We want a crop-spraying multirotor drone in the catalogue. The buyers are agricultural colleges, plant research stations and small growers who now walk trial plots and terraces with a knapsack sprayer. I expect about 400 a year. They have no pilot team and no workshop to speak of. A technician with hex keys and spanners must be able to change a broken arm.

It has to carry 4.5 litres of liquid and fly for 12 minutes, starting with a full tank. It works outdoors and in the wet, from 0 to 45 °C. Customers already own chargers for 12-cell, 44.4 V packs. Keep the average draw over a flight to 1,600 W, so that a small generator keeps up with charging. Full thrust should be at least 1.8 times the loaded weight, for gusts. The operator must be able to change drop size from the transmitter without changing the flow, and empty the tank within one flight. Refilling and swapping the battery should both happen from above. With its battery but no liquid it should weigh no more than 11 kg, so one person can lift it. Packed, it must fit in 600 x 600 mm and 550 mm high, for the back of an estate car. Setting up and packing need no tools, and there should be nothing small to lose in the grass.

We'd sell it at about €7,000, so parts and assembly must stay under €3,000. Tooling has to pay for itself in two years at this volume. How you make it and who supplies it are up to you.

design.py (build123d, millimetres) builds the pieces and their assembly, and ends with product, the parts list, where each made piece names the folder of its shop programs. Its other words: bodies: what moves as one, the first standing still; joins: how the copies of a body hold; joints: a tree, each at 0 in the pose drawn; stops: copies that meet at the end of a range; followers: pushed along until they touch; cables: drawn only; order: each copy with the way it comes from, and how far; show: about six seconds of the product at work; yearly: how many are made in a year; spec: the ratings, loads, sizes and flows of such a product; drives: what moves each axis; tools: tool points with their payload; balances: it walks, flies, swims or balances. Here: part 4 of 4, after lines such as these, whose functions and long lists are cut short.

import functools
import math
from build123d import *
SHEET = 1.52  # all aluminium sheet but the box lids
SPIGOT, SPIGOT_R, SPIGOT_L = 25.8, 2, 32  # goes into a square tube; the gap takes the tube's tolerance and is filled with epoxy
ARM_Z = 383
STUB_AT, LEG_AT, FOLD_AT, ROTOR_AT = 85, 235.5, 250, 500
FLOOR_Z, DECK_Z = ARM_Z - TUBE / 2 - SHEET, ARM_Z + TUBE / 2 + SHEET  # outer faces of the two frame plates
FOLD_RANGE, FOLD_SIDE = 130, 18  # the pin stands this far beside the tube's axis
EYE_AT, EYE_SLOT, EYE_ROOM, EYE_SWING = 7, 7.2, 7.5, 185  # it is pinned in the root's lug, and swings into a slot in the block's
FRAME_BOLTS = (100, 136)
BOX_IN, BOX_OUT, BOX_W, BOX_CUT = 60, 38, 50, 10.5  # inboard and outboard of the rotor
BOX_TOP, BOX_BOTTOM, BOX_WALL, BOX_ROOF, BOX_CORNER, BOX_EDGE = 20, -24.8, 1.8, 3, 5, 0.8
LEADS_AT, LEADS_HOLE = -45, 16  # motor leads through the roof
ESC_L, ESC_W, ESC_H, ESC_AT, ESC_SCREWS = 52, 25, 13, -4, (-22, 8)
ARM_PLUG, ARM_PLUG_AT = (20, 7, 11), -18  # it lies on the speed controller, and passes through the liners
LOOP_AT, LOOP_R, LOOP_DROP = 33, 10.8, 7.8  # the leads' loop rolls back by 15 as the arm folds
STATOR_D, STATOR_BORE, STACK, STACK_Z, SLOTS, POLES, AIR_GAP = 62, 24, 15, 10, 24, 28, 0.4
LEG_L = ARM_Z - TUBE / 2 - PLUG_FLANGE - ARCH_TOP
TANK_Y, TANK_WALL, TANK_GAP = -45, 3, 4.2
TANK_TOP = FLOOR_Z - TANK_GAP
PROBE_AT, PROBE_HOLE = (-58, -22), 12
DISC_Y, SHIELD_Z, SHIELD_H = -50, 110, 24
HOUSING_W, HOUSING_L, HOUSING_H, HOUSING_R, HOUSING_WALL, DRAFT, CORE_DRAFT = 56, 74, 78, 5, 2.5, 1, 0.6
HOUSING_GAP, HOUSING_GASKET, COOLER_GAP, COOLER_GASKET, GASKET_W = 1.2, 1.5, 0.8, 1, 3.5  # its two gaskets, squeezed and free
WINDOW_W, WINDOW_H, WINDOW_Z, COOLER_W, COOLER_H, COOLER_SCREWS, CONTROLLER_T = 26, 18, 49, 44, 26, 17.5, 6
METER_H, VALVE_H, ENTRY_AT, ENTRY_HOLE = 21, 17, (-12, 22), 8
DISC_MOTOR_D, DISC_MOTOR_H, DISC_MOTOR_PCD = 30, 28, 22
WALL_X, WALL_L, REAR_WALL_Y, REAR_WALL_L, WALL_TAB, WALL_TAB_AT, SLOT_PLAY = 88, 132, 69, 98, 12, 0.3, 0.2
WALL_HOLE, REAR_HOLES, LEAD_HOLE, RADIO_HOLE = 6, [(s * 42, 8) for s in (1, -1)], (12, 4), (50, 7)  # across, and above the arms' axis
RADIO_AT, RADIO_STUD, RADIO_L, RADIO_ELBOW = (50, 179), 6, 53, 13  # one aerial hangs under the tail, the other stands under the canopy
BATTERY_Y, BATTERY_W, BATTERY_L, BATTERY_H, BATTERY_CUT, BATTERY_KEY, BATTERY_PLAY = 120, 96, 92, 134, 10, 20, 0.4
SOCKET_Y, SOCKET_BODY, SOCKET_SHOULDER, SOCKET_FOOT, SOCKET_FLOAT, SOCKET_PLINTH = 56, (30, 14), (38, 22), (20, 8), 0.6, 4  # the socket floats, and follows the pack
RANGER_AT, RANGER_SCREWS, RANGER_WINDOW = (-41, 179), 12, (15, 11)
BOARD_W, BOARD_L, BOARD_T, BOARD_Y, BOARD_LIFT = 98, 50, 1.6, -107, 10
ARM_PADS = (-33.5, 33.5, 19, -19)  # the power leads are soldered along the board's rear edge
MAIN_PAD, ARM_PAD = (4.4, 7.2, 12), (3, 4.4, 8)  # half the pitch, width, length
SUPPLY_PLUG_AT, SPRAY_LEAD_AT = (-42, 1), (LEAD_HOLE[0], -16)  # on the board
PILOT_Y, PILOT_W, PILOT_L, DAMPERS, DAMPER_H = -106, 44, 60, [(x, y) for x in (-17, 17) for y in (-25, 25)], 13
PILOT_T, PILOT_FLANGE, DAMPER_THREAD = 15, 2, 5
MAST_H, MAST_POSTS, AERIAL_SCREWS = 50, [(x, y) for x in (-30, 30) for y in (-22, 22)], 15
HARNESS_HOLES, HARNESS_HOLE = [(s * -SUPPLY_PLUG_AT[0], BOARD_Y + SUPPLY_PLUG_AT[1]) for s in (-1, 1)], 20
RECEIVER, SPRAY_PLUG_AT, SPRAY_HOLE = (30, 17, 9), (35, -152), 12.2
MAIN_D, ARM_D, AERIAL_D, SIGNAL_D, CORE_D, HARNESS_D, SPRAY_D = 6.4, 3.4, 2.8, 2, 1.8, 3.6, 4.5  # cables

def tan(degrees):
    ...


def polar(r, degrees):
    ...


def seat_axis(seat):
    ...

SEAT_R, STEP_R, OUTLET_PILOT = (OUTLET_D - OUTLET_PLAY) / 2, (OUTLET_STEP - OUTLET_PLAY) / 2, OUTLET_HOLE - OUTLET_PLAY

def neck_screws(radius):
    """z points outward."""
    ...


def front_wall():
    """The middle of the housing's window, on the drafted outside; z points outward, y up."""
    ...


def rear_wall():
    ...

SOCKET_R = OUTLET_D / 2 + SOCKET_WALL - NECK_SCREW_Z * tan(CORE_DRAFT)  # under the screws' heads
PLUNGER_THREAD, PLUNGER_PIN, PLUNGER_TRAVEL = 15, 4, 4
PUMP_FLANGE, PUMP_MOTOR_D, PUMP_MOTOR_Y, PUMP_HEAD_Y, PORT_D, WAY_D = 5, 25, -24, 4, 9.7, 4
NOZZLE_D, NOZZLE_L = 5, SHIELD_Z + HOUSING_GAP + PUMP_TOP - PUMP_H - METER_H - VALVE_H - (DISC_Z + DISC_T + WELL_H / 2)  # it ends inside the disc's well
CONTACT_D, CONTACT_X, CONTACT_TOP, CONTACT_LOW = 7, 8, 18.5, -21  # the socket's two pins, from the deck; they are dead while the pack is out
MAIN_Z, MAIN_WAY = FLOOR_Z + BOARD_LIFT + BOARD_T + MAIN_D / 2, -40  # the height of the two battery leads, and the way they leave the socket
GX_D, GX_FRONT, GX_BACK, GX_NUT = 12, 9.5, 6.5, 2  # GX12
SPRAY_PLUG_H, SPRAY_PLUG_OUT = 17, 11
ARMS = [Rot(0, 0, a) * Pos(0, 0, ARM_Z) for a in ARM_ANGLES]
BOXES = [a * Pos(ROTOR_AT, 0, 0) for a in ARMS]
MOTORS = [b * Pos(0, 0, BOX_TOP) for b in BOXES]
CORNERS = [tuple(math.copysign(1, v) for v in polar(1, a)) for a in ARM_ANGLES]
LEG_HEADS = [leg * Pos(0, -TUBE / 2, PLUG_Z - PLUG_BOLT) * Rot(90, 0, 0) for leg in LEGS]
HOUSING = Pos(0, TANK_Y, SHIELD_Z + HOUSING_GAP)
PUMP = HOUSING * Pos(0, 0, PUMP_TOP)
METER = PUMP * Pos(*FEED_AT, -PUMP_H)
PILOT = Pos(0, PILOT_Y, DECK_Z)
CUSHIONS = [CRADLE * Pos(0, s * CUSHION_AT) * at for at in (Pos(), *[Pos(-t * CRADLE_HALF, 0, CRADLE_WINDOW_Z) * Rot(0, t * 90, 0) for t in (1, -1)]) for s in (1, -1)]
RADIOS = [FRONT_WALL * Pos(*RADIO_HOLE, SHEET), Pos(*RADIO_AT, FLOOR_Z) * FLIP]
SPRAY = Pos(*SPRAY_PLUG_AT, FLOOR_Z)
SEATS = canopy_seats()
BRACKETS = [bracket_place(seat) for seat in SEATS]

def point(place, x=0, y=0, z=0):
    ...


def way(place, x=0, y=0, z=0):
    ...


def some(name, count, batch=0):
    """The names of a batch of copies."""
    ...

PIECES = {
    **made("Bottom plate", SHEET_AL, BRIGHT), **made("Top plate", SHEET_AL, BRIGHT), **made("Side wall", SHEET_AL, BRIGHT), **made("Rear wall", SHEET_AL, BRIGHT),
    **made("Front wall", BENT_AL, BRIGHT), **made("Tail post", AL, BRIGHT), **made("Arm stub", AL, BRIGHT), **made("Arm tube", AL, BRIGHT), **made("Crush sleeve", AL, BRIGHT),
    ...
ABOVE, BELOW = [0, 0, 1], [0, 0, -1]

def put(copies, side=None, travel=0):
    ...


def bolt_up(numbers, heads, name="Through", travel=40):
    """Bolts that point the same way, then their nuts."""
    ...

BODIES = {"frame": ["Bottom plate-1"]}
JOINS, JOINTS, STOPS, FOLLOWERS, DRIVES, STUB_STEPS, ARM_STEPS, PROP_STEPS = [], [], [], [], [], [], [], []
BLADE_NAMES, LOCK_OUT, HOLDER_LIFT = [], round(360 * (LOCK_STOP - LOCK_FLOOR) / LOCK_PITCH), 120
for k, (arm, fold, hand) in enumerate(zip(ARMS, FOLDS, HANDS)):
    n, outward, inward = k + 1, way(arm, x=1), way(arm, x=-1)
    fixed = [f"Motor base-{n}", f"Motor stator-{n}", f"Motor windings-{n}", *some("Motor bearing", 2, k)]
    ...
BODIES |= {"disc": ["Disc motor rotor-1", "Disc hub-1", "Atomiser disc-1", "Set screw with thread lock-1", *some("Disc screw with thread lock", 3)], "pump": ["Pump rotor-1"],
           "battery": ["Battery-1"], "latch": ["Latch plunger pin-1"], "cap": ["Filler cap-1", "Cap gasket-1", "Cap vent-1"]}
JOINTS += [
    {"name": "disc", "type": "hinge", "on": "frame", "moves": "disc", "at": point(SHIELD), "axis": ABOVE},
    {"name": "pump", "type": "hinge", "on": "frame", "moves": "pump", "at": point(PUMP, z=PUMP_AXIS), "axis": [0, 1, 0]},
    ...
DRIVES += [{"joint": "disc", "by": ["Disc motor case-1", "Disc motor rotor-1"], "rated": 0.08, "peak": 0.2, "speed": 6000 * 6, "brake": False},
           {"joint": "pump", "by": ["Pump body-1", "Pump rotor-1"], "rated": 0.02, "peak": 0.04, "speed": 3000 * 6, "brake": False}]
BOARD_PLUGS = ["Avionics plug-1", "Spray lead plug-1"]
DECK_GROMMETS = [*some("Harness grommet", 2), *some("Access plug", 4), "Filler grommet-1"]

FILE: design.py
for names, host, how in [(some("Frame nut", 8) + some("Board standoff", 4), "Bottom plate-1", "press"), (some("Cradle nut", 4), "Battery cradle-1", "press"),
                         (["Probe grommet-1"], "Tank-1", "snap"), (["Level probe-1"], "Probe grommet-1", "press"), (["Filler strainer-1"], "Filler neck-1", "rests"),
                         (["Filler neck-1", "Outlet neck-1", "Drain boss-1", *some("Tank nut", 4)], "Tank-1", "weld"), (some("Neck insert", 2), "Outlet neck-1", "press"),
                         (some("Battery pad", 6), "Battery cradle-1", "glue"), (["Wall grommet-1"], "Front wall-1", "snap"), (["Wall grommet-2", "Wall grommet-3"], "Rear wall-1", "snap"),
                         (["Cap gasket-1"], "Filler cap-1", "press"), (["Cap vent-1"], "Filler cap-1", "snap"), (["Outlet filter-1"], "Pump body-1", "press"), (["Entry grommet-1"], "Atomiser housing-1", "snap"),
                         (["Nozzle grommet-1"], "Spray shield-1", "snap"), (["Lip seal-1"], "Seal holder-1", "press"), (DECK_GROMMETS, "Top plate-1", "snap"),
                         (["Radio receiver-1"], "Flight controller-1", "glue"), (["Canopy seal-1"], "Top plate-1", "glue"),  # both by adhesive tape
                         (some("Canopy grommet", 4), "Canopy-1", "snap"),
                         (BOARD_PLUGS, "Power board-1", "solder")]:  # only the socket of each pair is soldered, and its plug pulls out
    JOINS += [[name, host, how] for name in names]
JOINS += [[f"Bracket nut-{n}", f"Canopy bracket-{n}", "press"] for n in range(1, 5)]


def bracket_steps(k):
    n = k + 1
    return [{"group": f"bracket {n}", "steps": [put(f"Canopy bracket-{n}"), put(f"Bracket nut-{n}", way(seat_axis(SEATS[k]), z=-1), 5)]}, put(f"@bracket {n}", ABOVE, 10),
            *bolt_up((2 * k + 1, 2 * k + 2), BRACKETS[k], "Small", 30)]

def leg_steps(n, arms):
    """One side of the undercarriage, and its two cross bolts."""
    each = lambda name: [f"{name}-{a}" for a in arms]
    return [{"group": f"undercarriage {n}", "steps": [
        put(f"Arch-{n}"), put(each("Foot"), BELOW, 10), put(each("Foot screw with thread lock"), BELOW, 30), put(each("Foot pad"), BELOW, 5), put(each("Leg"), ABOVE, 30),
        put(each("Spring pin"), [1, 0, 0], 32), put(each("Leg sleeve"), ABOVE, LEG_L + 5)]}, put(f"@undercarriage {n}", BELOW, 30),
        *[step for a in arms for step in bolt_up([a], LEG_HEADS[a - 1])]]


FRONT, REAR = way(front_wall(), z=1), [0, 1, 0]
ORDER = [
    put("Bottom plate-1"), put(some("Frame nut", 8) + some("Board standoff", 4), BELOW, 12), *bracket_steps(0), *bracket_steps(1),
    put("Spray socket-1", ABOVE, 15), put("Socket nut with thread lock-1", BELOW, 12), put("Range finder-1", ABOVE, 10), put(some("Range finder screw with nylon patch", 2), BELOW, 10),
    put("Tail aerial-1", BELOW, 10), put("Aerial nut with thread lock-2", ABOVE, 10), put(some("Tail post", 2), ABOVE, 10), put(some("Post screw with thread lock", 2), BELOW, 10),
    {"group": "cradle", "steps": [put("Battery cradle-1"), put(some("Cradle nut", 4), BELOW, 5), *[put(some("Battery pad", 2, k), way(CUSHIONS[2 * k], z=1), 10) for k in range(3)]]},
    put("@cradle", BELOW, 10), put(some("Cradle screw with thread lock", 4), ABOVE, 12),
    {"group": "latch", "steps": [put("Latch block-1"), put(["Latch plunger body-1", "Latch plunger pin-1"], REAR, 25)]}, put("@latch", BELOW, 10), put(some("Latch screw with thread lock", 2), ABOVE, 12),
    {"group": "board", "steps": [put("Power board-1"), put(BOARD_PLUGS, ABOVE, 10)]}, put("@board", ABOVE, 30), put(some("Board screw with thread lock", 4), ABOVE, 10),
    put(["Battery socket-1", *some("Battery contact", 2)], ABOVE, 10), put("Socket seal-1", ABOVE, 25),
    {"group": "tank", "steps": [
        put("Tank-1"), put("Filler neck-1", ABOVE, 10), put(["Outlet neck-1", "Drain boss-1"], BELOW, 10), put("Drain coupling with thread sealant-1", BELOW, 12), put("Outlet ring-1", BELOW, 10),
        *[put(f"Neck insert-{k + 1}", way(seat, z=1), 8) for k, seat in enumerate(neck_screws(STEP_R))], put(some("Tank nut", 4) + ["Probe grommet-1"], ABOVE, 20), put(some("Tank pad", 4), ABOVE, 10)]},
    put("@tank", BELOW, 160), put(some("Tank screw with thread lock", 4), ABOVE, 15), put("Level probe-1", ABOVE, 130), *STUB_STEPS,
    {"group": "front wall", "steps": [put("Front wall-1"), put(["Wall grommet-1", "Nose aerial-1"], [0, -1, 0], 10), put("Aerial nut with thread lock-1", REAR, 10)]}, put("@front wall", ABOVE, 35),
    {"group": "rear wall", "steps": [put("Rear wall-1"), put(["Wall grommet-2", "Wall grommet-3"], REAR, 10)]}, put("@rear wall", ABOVE, 55), put(some("Side wall", 2), ABOVE, 35),
    {"group": "deck", "steps": [
        put("Top plate-1"), put(DECK_GROMMETS, ABOVE, 10), *bracket_steps(2), *bracket_steps(3),
        put("Canopy seal-1", ABOVE, 30), put(some("Damper", 4) + some("Mast post", 4), ABOVE, 30), put(some("Deck screw with thread lock", 8), BELOW, 10),
        put("Flight controller-1", ABOVE, 45), put(some("Controller screw with thread lock", 4), ABOVE, 20), put("Radio receiver-1", ABOVE, 30),
        {"group": "aerial", "steps": [put("Aerial deck-1"), put("Satellite receiver-1", ABOVE, 5), put(some("Aerial screw with nylon patch", 2), BELOW, 10)]}, put("@aerial", ABOVE, 10),
        put(some("Mast screw with thread lock", 4), ABOVE, 20)]},
    put("@deck", ABOVE, 50), put(some("Frame screw with thread lock", 8) + some("Post screw with thread lock", 2, 1), ABOVE, 40), *leg_steps(1, (1, 4)), *leg_steps(2, (2, 3)), *ARM_STEPS,
    {"group": "atomiser", "steps": [
        put("Atomiser housing-1"), put("Entry grommet-1", REAR, 8),
        {"group": "pump", "steps": [put(["Pump body-1", "Pump rotor-1"]), put("Port seal-1", BELOW, 10), put("Flow meter-1", BELOW, 10), put("Port seal-2", BELOW, 10),
                                    put("Anti drip valve-1", BELOW, 10), put("Pump pad-1", ABOVE, 18)]},
        put("@pump", BELOW, 95), put(some("Pump screw with thread lock", 4), ABOVE, 40), {**put("Disc controller-1"), "path": [[0, HOUSING_WALL + COOLER_GAP + 0.2, 0], [0, 0, -70]]},
        put("Cooling gasket-1", FRONT, 5), put("Cooling plate-1", FRONT, 5), put(some("Cooling plate screw with thread lock", 2), FRONT, 12),
        {"group": "spinner", "steps": [
            put("Spray shield-1"), put("Nozzle grommet-1", ABOVE, 8), put(["Disc motor case-1", "Disc motor rotor-1"], ABOVE, 40),
            {"group": "seal", "steps": [put("Seal holder-1"), put("Lip seal-1", BELOW, 8)]}, put("@seal", BELOW, 35), put(some("Disc motor screw with thread lock", 4), BELOW, 35)]},
        put("Housing gasket-1", BELOW, 35), put("@spinner", BELOW, 65), put(some("Shield screw", 4), BELOW, 35),
        put("Disc hub-1", BELOW, 25), put("Set screw with thread lock-1", [1, 0, 0], 12), put("Atomiser disc-1", BELOW, 20),
        put(some("Disc screw with thread lock", 3), BELOW, 12), put("Outlet filter-1", ABOVE, 35)]},
    put("@atomiser", BELOW, 50), *[put(f"Neck screw with nylon patch-{k + 1}", way(seat, z=1), 10) for k, seat in enumerate(neck_screws(SOCKET_R))], put("Spray plug-1", BELOW, 10),
    {"group": "canopy", "steps": [put("Canopy-1"), *[put(f"Canopy grommet-{k + 1}", way(seat_axis(seat), z=1), 8) for k, seat in enumerate(SEATS)]]}, put("@canopy", ABOVE, 110),
    *[put(f"Canopy {name}-{k + 1}", way(seat_axis(seat), z=1), 12) for k, seat in enumerate(SEATS) for name in ("washer", "screw with nylon patch")],
    *PROP_STEPS, put("Filler strainer-1", ABOVE, 75),
    {"group": "cap", "steps": [put("Filler cap-1"), put("Cap gasket-1", BELOW, 18), put("Cap vent-1", BELOW, 22)]}, put("@cap", ABOVE, 20),
    {**put("Battery-1", ABOVE, BATTERY_H + 5), "aside": {"Latch plunger pin-1": [0, PLUNGER_TRAVEL, 0]}}]


def run(body, corners, d, place=Pos()):
    """A cable's way: straight from corner to corner, and round each with a little more than three diameters."""
    points, r = [(place * Pos(*corner)).position for corner in corners], 3.15 * d
    legs = [(b - a).normalized() for a, b in zip(points, points[1:])]
    stations = [(points[0], legs[0])]
    for corner, a, b in zip(points[1:], legs, legs[1:]):
        back = r * tan(a.get_angle(b) / 2)
        crown = [(corner + (b - a).normalized() * (math.hypot(back, r) - r), (a + b).normalized())] if back > r / 2 else []
        stations += [(corner - a * back, a), *crown, (corner + b * back, b)] if back > 0.5 else [(corner, (a + b).normalized())]
    return [[body, [round(v, 3) for v in at], [round(v, 5) for v in heading]] for at, heading in [*stations, (points[-1], legs[-1])]]


def sweep_of(corners):
    """A free cable on the frame: one flowing curve through the corners, up to the last but one."""
    points = [Vector(*corner) for corner in corners]
    legs = [(b - a).normalized() for a, b in zip(points, points[1:])]
    return [["frame", [*at], [round(v, 5) for v in (a + b).normalized()]] for at, a, b in zip(corners, [legs[0], *legs], legs)]


def cable(d, colour, corners, body="frame", place=Pos()):
    return {"d": d, "finish": f"{colour} rubber", "through": run(body, corners, d, place)}


def arm_cable(k, d, colour, start, lift):
    """From the frame into a stub, beside the crush sleeves, freely through the fold, and round a loop in the motor box to the arm's plug."""
    arm, lane = ARMS[k], -CORNERS[k][0] * SLEEVE_PASS
    along = (start[-1][0] - point(arm, y=lane)[0]) / way(arm, x=1)[0]
    inner = [(along, lane), (FRAME_BOLTS[1] + 10, lane), (FOLD_AT - FOLD_FREE - 10, FOLD_PASS), (FOLD_AT - FOLD_FREE, FOLD_PASS)]
    outer = [(FOLD_AT + FOLD_FREE - ROTOR_AT, FOLD_PASS), (-2 * BOX_IN, FOLD_PASS), (-BOX_IN - SPIGOT_L - 5, BOX_PASS), (3 - BOX_IN, BOX_PASS), (LEADS_AT + 3, LOOP_R)]
    loop = [(0, LOOP_R), (LOOP_AT, LOOP_R), (LOOP_AT, -LOOP_R), (ARM_PLUG_AT + ARM_PLUG[0] / 2, -LOOP_R)]
    return {"d": d, "finish": f"{colour} rubber", "through": run("frame", [*start, *[point(arm, x, y, lift) for x, y in inner]], d)
            + run(f"arm {k + 1}", [*[(x, y, lift) for x, y in outer], *[(x, y, lift - LOOP_DROP) for x, y in loop]], d, BOXES[k])}


def battery_cable(side, colour):
    """The two leads wind round each other and pass on one side of the filler neck, so that their fields cancel at the compass."""
    start = Vector(0, SOCKET_Y) + polar(MAIN_OUT, MAIN_WAY)
    line = Wire(FilletPolyline(start, start + polar(MAIN_LEAD, MAIN_WAY), *MAIN_CORNERS, (0, PLUGS_Y), radius=MAIN_BEND).edges())
    steps = [min(k, MAIN_STEPS + 1 - k, 3) for k in range(1, MAIN_STEPS + 1)]  # the twist sets in gently
    first, points = CONTACT_X * math.sin(math.radians(-MAIN_WAY)), [Vector(side * CONTACT_X, SOCKET_Y) + polar(CONTACT_D / 2, MAIN_WAY)]
    for k in range(MAIN_STEPS + 1):
        t = k / MAIN_STEPS
        apart = MAIN_D / 2 + ((first if t < 0.5 else MAIN_PAD[0]) - MAIN_D / 2) * (2 * t - 1) ** 4
        across, up = polar(side * apart, 360 * MAIN_TURNS * sum(steps[:k]) / sum(steps))
        points.append(line @ t + Vector(0, 0, 1).cross(line % t) * across + Vector(0, 0, up))
    points += [Vector(side * MAIN_PAD[0], PLUGS_Y - y) for y in (MAIN_PAD[2] - 1, MAIN_PAD[2])]
    return {"d": MAIN_D, "finish": f"{colour} rubber", "through": sweep_of([point(Pos(0, 0, MAIN_Z), *p) for p in points])}


# Rails:   44.4 V (50.4 V full), 41 A in hover with a full tank, 130 A at full thrust: battery with its own protection -> battery socket (150 A) -> twisted 8 AWG silicone pair, soldered to the power board.
#          44.4 V, 10 A in hover and 32 A at most to each arm: 14 AWG silicone pair, soldered to the board -> through the fold -> arm plug (60 A) -> speed controller (60 A) -> three leads -> sensorless motor.
#          44.4 V, 5 A slow fuse, two 3 A poles each way: power board -> spray lead -> spray socket -> outside cable -> disc controller, which feeds
#          the disc motor (three leads, 2 A, 3.5 A peak), the pump (0.2 A, 0.4 A peak) and, from a 5 V outlet of its own, the flow meter.
#          5 V, 1 A, step-down converter: avionics plug -> flight controller (0.8 A in all), which feeds satellite receiver, radio receiver, range finder and level probe. None of it enters the spray cables.
# Signals: flight controller -> one lead to each speed controller. Disc speed, pump speed and flow pulses pass through the avionics plug, and a resistor and clamp each, to the spray lead.
#          Radio receiver -> one coaxial lead to each aerial.
# Stop:    the radio's kill switch stops all drives through the flight controller; pulling the battery cuts the supply.
# The three leads of an arm lie one above the other in a flat braided sleeve, and each small lead ends in a keyed plug; sleeves and these plugs are left out
SLEEVE_PASS, FOLD_PASS, BOX_PASS, FOLD_FREE, REAR_LANE = 8.5, 2, 5.5, 62, 49.5  # beside the arm's axis; the free length on each side of a fold; beside the filler neck
BLACK_LIFT = -1.2
RED_LIFT, SIGNAL_LIFT = BLACK_LIFT + ARM_D, BLACK_LIFT + 1.5 * ARM_D + SIGNAL_D / 2
ESC_END, ESC_Z = ESC_AT - ESC_L / 2, BOX_BOTTOM + ESC_H / 2
PLUGS_Y, PLUGS_Z, SIGNAL_Z, PILOT_Z = BOARD_Y + BOARD_L / 2, FLOOR_Z + BOARD_LIFT + BOARD_T, ARM_Z + SIGNAL_LIFT, DECK_Z + DAMPER_H + 9
HARNESS_X, HARNESS_Y = HARNESS_HOLES[1]
MAIN_OUT, MAIN_LEAD, MAIN_CORNERS, MAIN_BEND, MAIN_TURNS, MAIN_STEPS = 15, 36.6, [(39.5, -20.5), (0, -60)], 39.5, 2, 20
TAIL_X, TAIL_Z, RADIO_Z = REAR_HOLES[0][0], ARM_Z + REAR_HOLES[0][1], DECK_Z + DAMPER_H + PILOT_T + RECEIVER[2] / 2


def from_pilot(side, x, y, z=SIGNAL_Z):
    """Out of the flight controller's side, and down through a harness grommet."""
    return [(side * PILOT_W / 2, HARNESS_Y + y, PILOT_Z), (side * (HARNESS_X + x), HARNESS_Y + y, PILOT_Z), (side * (HARNESS_X + x), HARNESS_Y + y, z)]


def from_radio(x, y, z):
    return [(RECEIVER[0] / 2, HARNESS_Y + y, RADIO_Z), (HARNESS_X + x, HARNESS_Y + y, RADIO_Z), (HARNESS_X + x, HARNESS_Y + y, z)]


def to_tail(side):
    """Through the rear wall, and round the battery's corner."""
    return [(side * TAIL_X, -40, TAIL_Z), (side * TAIL_X, REAR_WALL_Y + 5.5, TAIL_Z), (side * (BATTERY_W / 2 + 5), 86, TAIL_Z)]


CABLES = [battery_cable(1, "red"), battery_cable(-1, "black")]
for k, ((s, end), pad_x) in enumerate(zip(CORNERS, ARM_PADS)):
    for pole, colour, lift in ((1, "red", RED_LIFT), (-1, "black", BLACK_LIFT)):
        x, z = pad_x + pole * ARM_PAD[0], PLUGS_Z + ARM_D / 2
        start = [(x, PLUGS_Y - ARM_PAD[2] + 1, z)] + ([(x, -62, z), (s * REAR_LANE, -25, ARM_Z + lift)] if end > 0 else [])  # to the rear, round the filler neck
        CABLES.append(arm_cable(k, ARM_D, colour, start, lift))
    start = [*from_pilot(s, 3.2, 3.4, SIGNAL_Z + 2.5), (s * REAR_LANE, -45, SIGNAL_Z + 2.5), (s * REAR_LANE, -25, SIGNAL_Z)] if end > 0 else from_pilot(s, 0.6, 4.6)
    CABLES.append(arm_cable(k, SIGNAL_D, "white", start, SIGNAL_LIFT))
    CABLES += [cable(ARM_D, "black", [(-STATOR_D / 2, y, BOX_TOP + 3.9), (LEADS_AT - 2.3, y, BOX_TOP + 3.9), (LEADS_AT - 2.3, y, ESC_Z), (ESC_END, y, ESC_Z)], f"arm {k + 1}", BOXES[k]) for y in (-ARM_D, 0, ARM_D)]
SPRAY_OUT, FRONT_Y = point(SPRAY, SPRAY_PLUG_OUT, 0, 2.5 - SPRAY_PLUG_H), point(HOUSING * front_wall(), z=-HOUSING_WALL - CONTROLLER_T / 2)[1]
ENTRY, CONTROLLER_LOW = point(HOUSING * rear_wall()), point(HOUSING, z=WINDOW_Z - (COOLER_H - 1) / 2)[2]
ROUND_TANK = [SPRAY_OUT, (52, *SPRAY_OUT[1:]), (82, -148, 359), (112, -132, 353), (129, -106, 332), (127.5, -90, 298), (121, -86, 266), (111, -82, 236), (88, -74, 224), (58, -60, 219), (38, -40, 214)]
TO_ENTRY = [(29, -16, 203), (ENTRY[0], 13, 170), (ENTRY[0], 13, ENTRY[2]), (ENTRY[0], -18, ENTRY[2]), (-19, -40, ENTRY[2]), (-19, FRONT_Y, ENTRY[2] - 1), (-19, FRONT_Y, CONTROLLER_LOW)]
CABLES += [
    cable(HARNESS_D, "black", [*from_pilot(-1, 0, -2.5)[:2], (-HARNESS_X, HARNESS_Y - 2.5, PLUGS_Z + 8)]),  # avionics plug
    cable(SIGNAL_D, "black", [*from_pilot(-1, -2.6, 3.4, TAIL_Z), *to_tail(-1), (-BATTERY_W / 2 - 5, RANGER_AT[1] - 8.5, ARM_Z - 3)]),  # range finder
    cable(CORE_D, "black", [*from_radio(-3, 2, TAIL_Z), *to_tail(1), (BATTERY_W / 2 + 5, RADIO_AT[1] - 16, TAIL_Z), (*RADIO_AT, TAIL_Z), point(RADIOS[1], z=-7)]),  # tail aerial
    cable(CORE_D, "black", [*from_radio(3, -3, ARM_Z + RADIO_HOLE[1]), point(RADIOS[0], z=-14), point(RADIOS[0], z=-7)]),  # nose aerial
    cable(SIGNAL_D, "black", [*from_pilot(-1, 4.6, 0.6, TAIL_Z + 2), (PROBE_AT[0], -42, TAIL_Z + 2), (*PROBE_AT, TAIL_Z + 2), (*PROBE_AT, TANK_TOP + 13.5)]),  # level probe
    cable(AERIAL_D, "black", [(0, PILOT_L / 2, PILOT_Z - DECK_Z), (0, 41, PILOT_Z - DECK_Z), (0, 41, MAST_H + 6), (0, 25, MAST_H + 6)], place=PILOT),  # satellite receiver
    cable(SIGNAL_D, "black", [(0, -PILOT_L / 2, 5), (0, -40, 5), (0, -40, PILOT_T + 4.5), (0, -RECEIVER[1] / 2, PILOT_T + 4.5)], place=PILOT * Pos(0, 0, DAMPER_H)),  # radio receiver
    cable(HARNESS_D, "black", [(LEAD_HOLE[0], BOARD_Y + SPRAY_LEAD_AT[1] - 3, ARM_Z + LEAD_HOLE[1]), (LEAD_HOLE[0], SPRAY_PLUG_AT[1], ARM_Z + LEAD_HOLE[1]), (*SPRAY_PLUG_AT, ARM_Z + LEAD_HOLE[1]),
                               (*SPRAY_PLUG_AT, FLOOR_Z + SHEET + GX_BACK)]),  # spray lead
    {"d": SPRAY_D, "finish": "black rubber", "through": sweep_of(ROUND_TANK + TO_ENTRY[:1]) + run("frame", TO_ENTRY, SPRAY_D)},
    *[cable(CORE_D, "black", [(x, FRONT_Y, CONTROLLER_LOW), (x, FRONT_Y, CONTROLLER_LOW - 16), (x, DISC_Y - DISC_MOTOR_D / 2 + 0.2, CONTROLLER_LOW - 16)]) for x in (-2, 0, 2)],  # disc motor
    *[cable(CORE_D, colour, [(15.5, FRONT_Y + CONTROLLER_T / 2, CONTROLLER_LOW + z), (15.5, TANK_Y + PUMP_HEAD_Y, CONTROLLER_LOW + z)]) for z, colour in ((7, "red"), (9, "black"), (11, "white"))],  # pump
    cable(SIGNAL_D, "black", [(1, FRONT_Y + CONTROLLER_T / 2, CONTROLLER_LOW + 1.8), (1, -35, CONTROLLER_LOW + 1.8), point(METER, -8, -4.5, -8)])]  # flow meter

EACH = range(1, 5)
product = {
    "name": "Agricultural spraying drone, folding quadcopter",
    "yearly": 400,
    "pieces": PIECES, "bodies": BODIES, "joins": JOINS, "joints": JOINTS, "stops": STOPS, "followers": FOLLOWERS, "drives": DRIVES, "cables": CABLES, "order": ORDER,
    "tools": [{"on": "Tank-1", "at": [0, TANK_Y, 295], "payload_kg": 4.5}],
    "balances": True,
    "show": [{"move": {name: 90 for name in BLADE_NAMES}, "seconds": 0.8},
             {"move": {f"holder {n}": HOLDER_LIFT for n in EACH}, "seconds": 0.4},
             {"move": {**{f"rotor {n}": 1800 for n in EACH}, "disc": 2160, "pump": 1440}, "seconds": 2.4, "steady": True},
             {"move": {f"holder {n}": 0 for n in EACH}, "seconds": 0.4},
             {"move": {**{name: 0 for name in BLADE_NAMES}, **{f"lock {n}": LOCK_OUT for n in EACH}}, "seconds": 0.8},
             {"move": {f"bolt {n}": EYE_SWING for n in EACH}, "seconds": 0.4},
             {"move": {f"fold {n}": FOLD_RANGE for n in EACH}, "seconds": 1.2}],
    "spec": {"grams": 8800, "volts": 44.4, "watts": 1600, "run_hours": 0.2, "use": "outdoor, wet", "celsius": [0, 45], "rpm": 3800,
             "loads": [{"on": f"Motor box-{k + 1}", "newtons": 75, "way": ABOVE, "at": point(motor)} for k, motor in enumerate(MOTORS)],  # full thrust
             "flows": [{"of": "water", "bar": 2, "in": point(PUMP, z=12), "out": point(METER, z=2 - METER_H - VALVE_H - NOZZLE_L), "bore": 3}]},
}
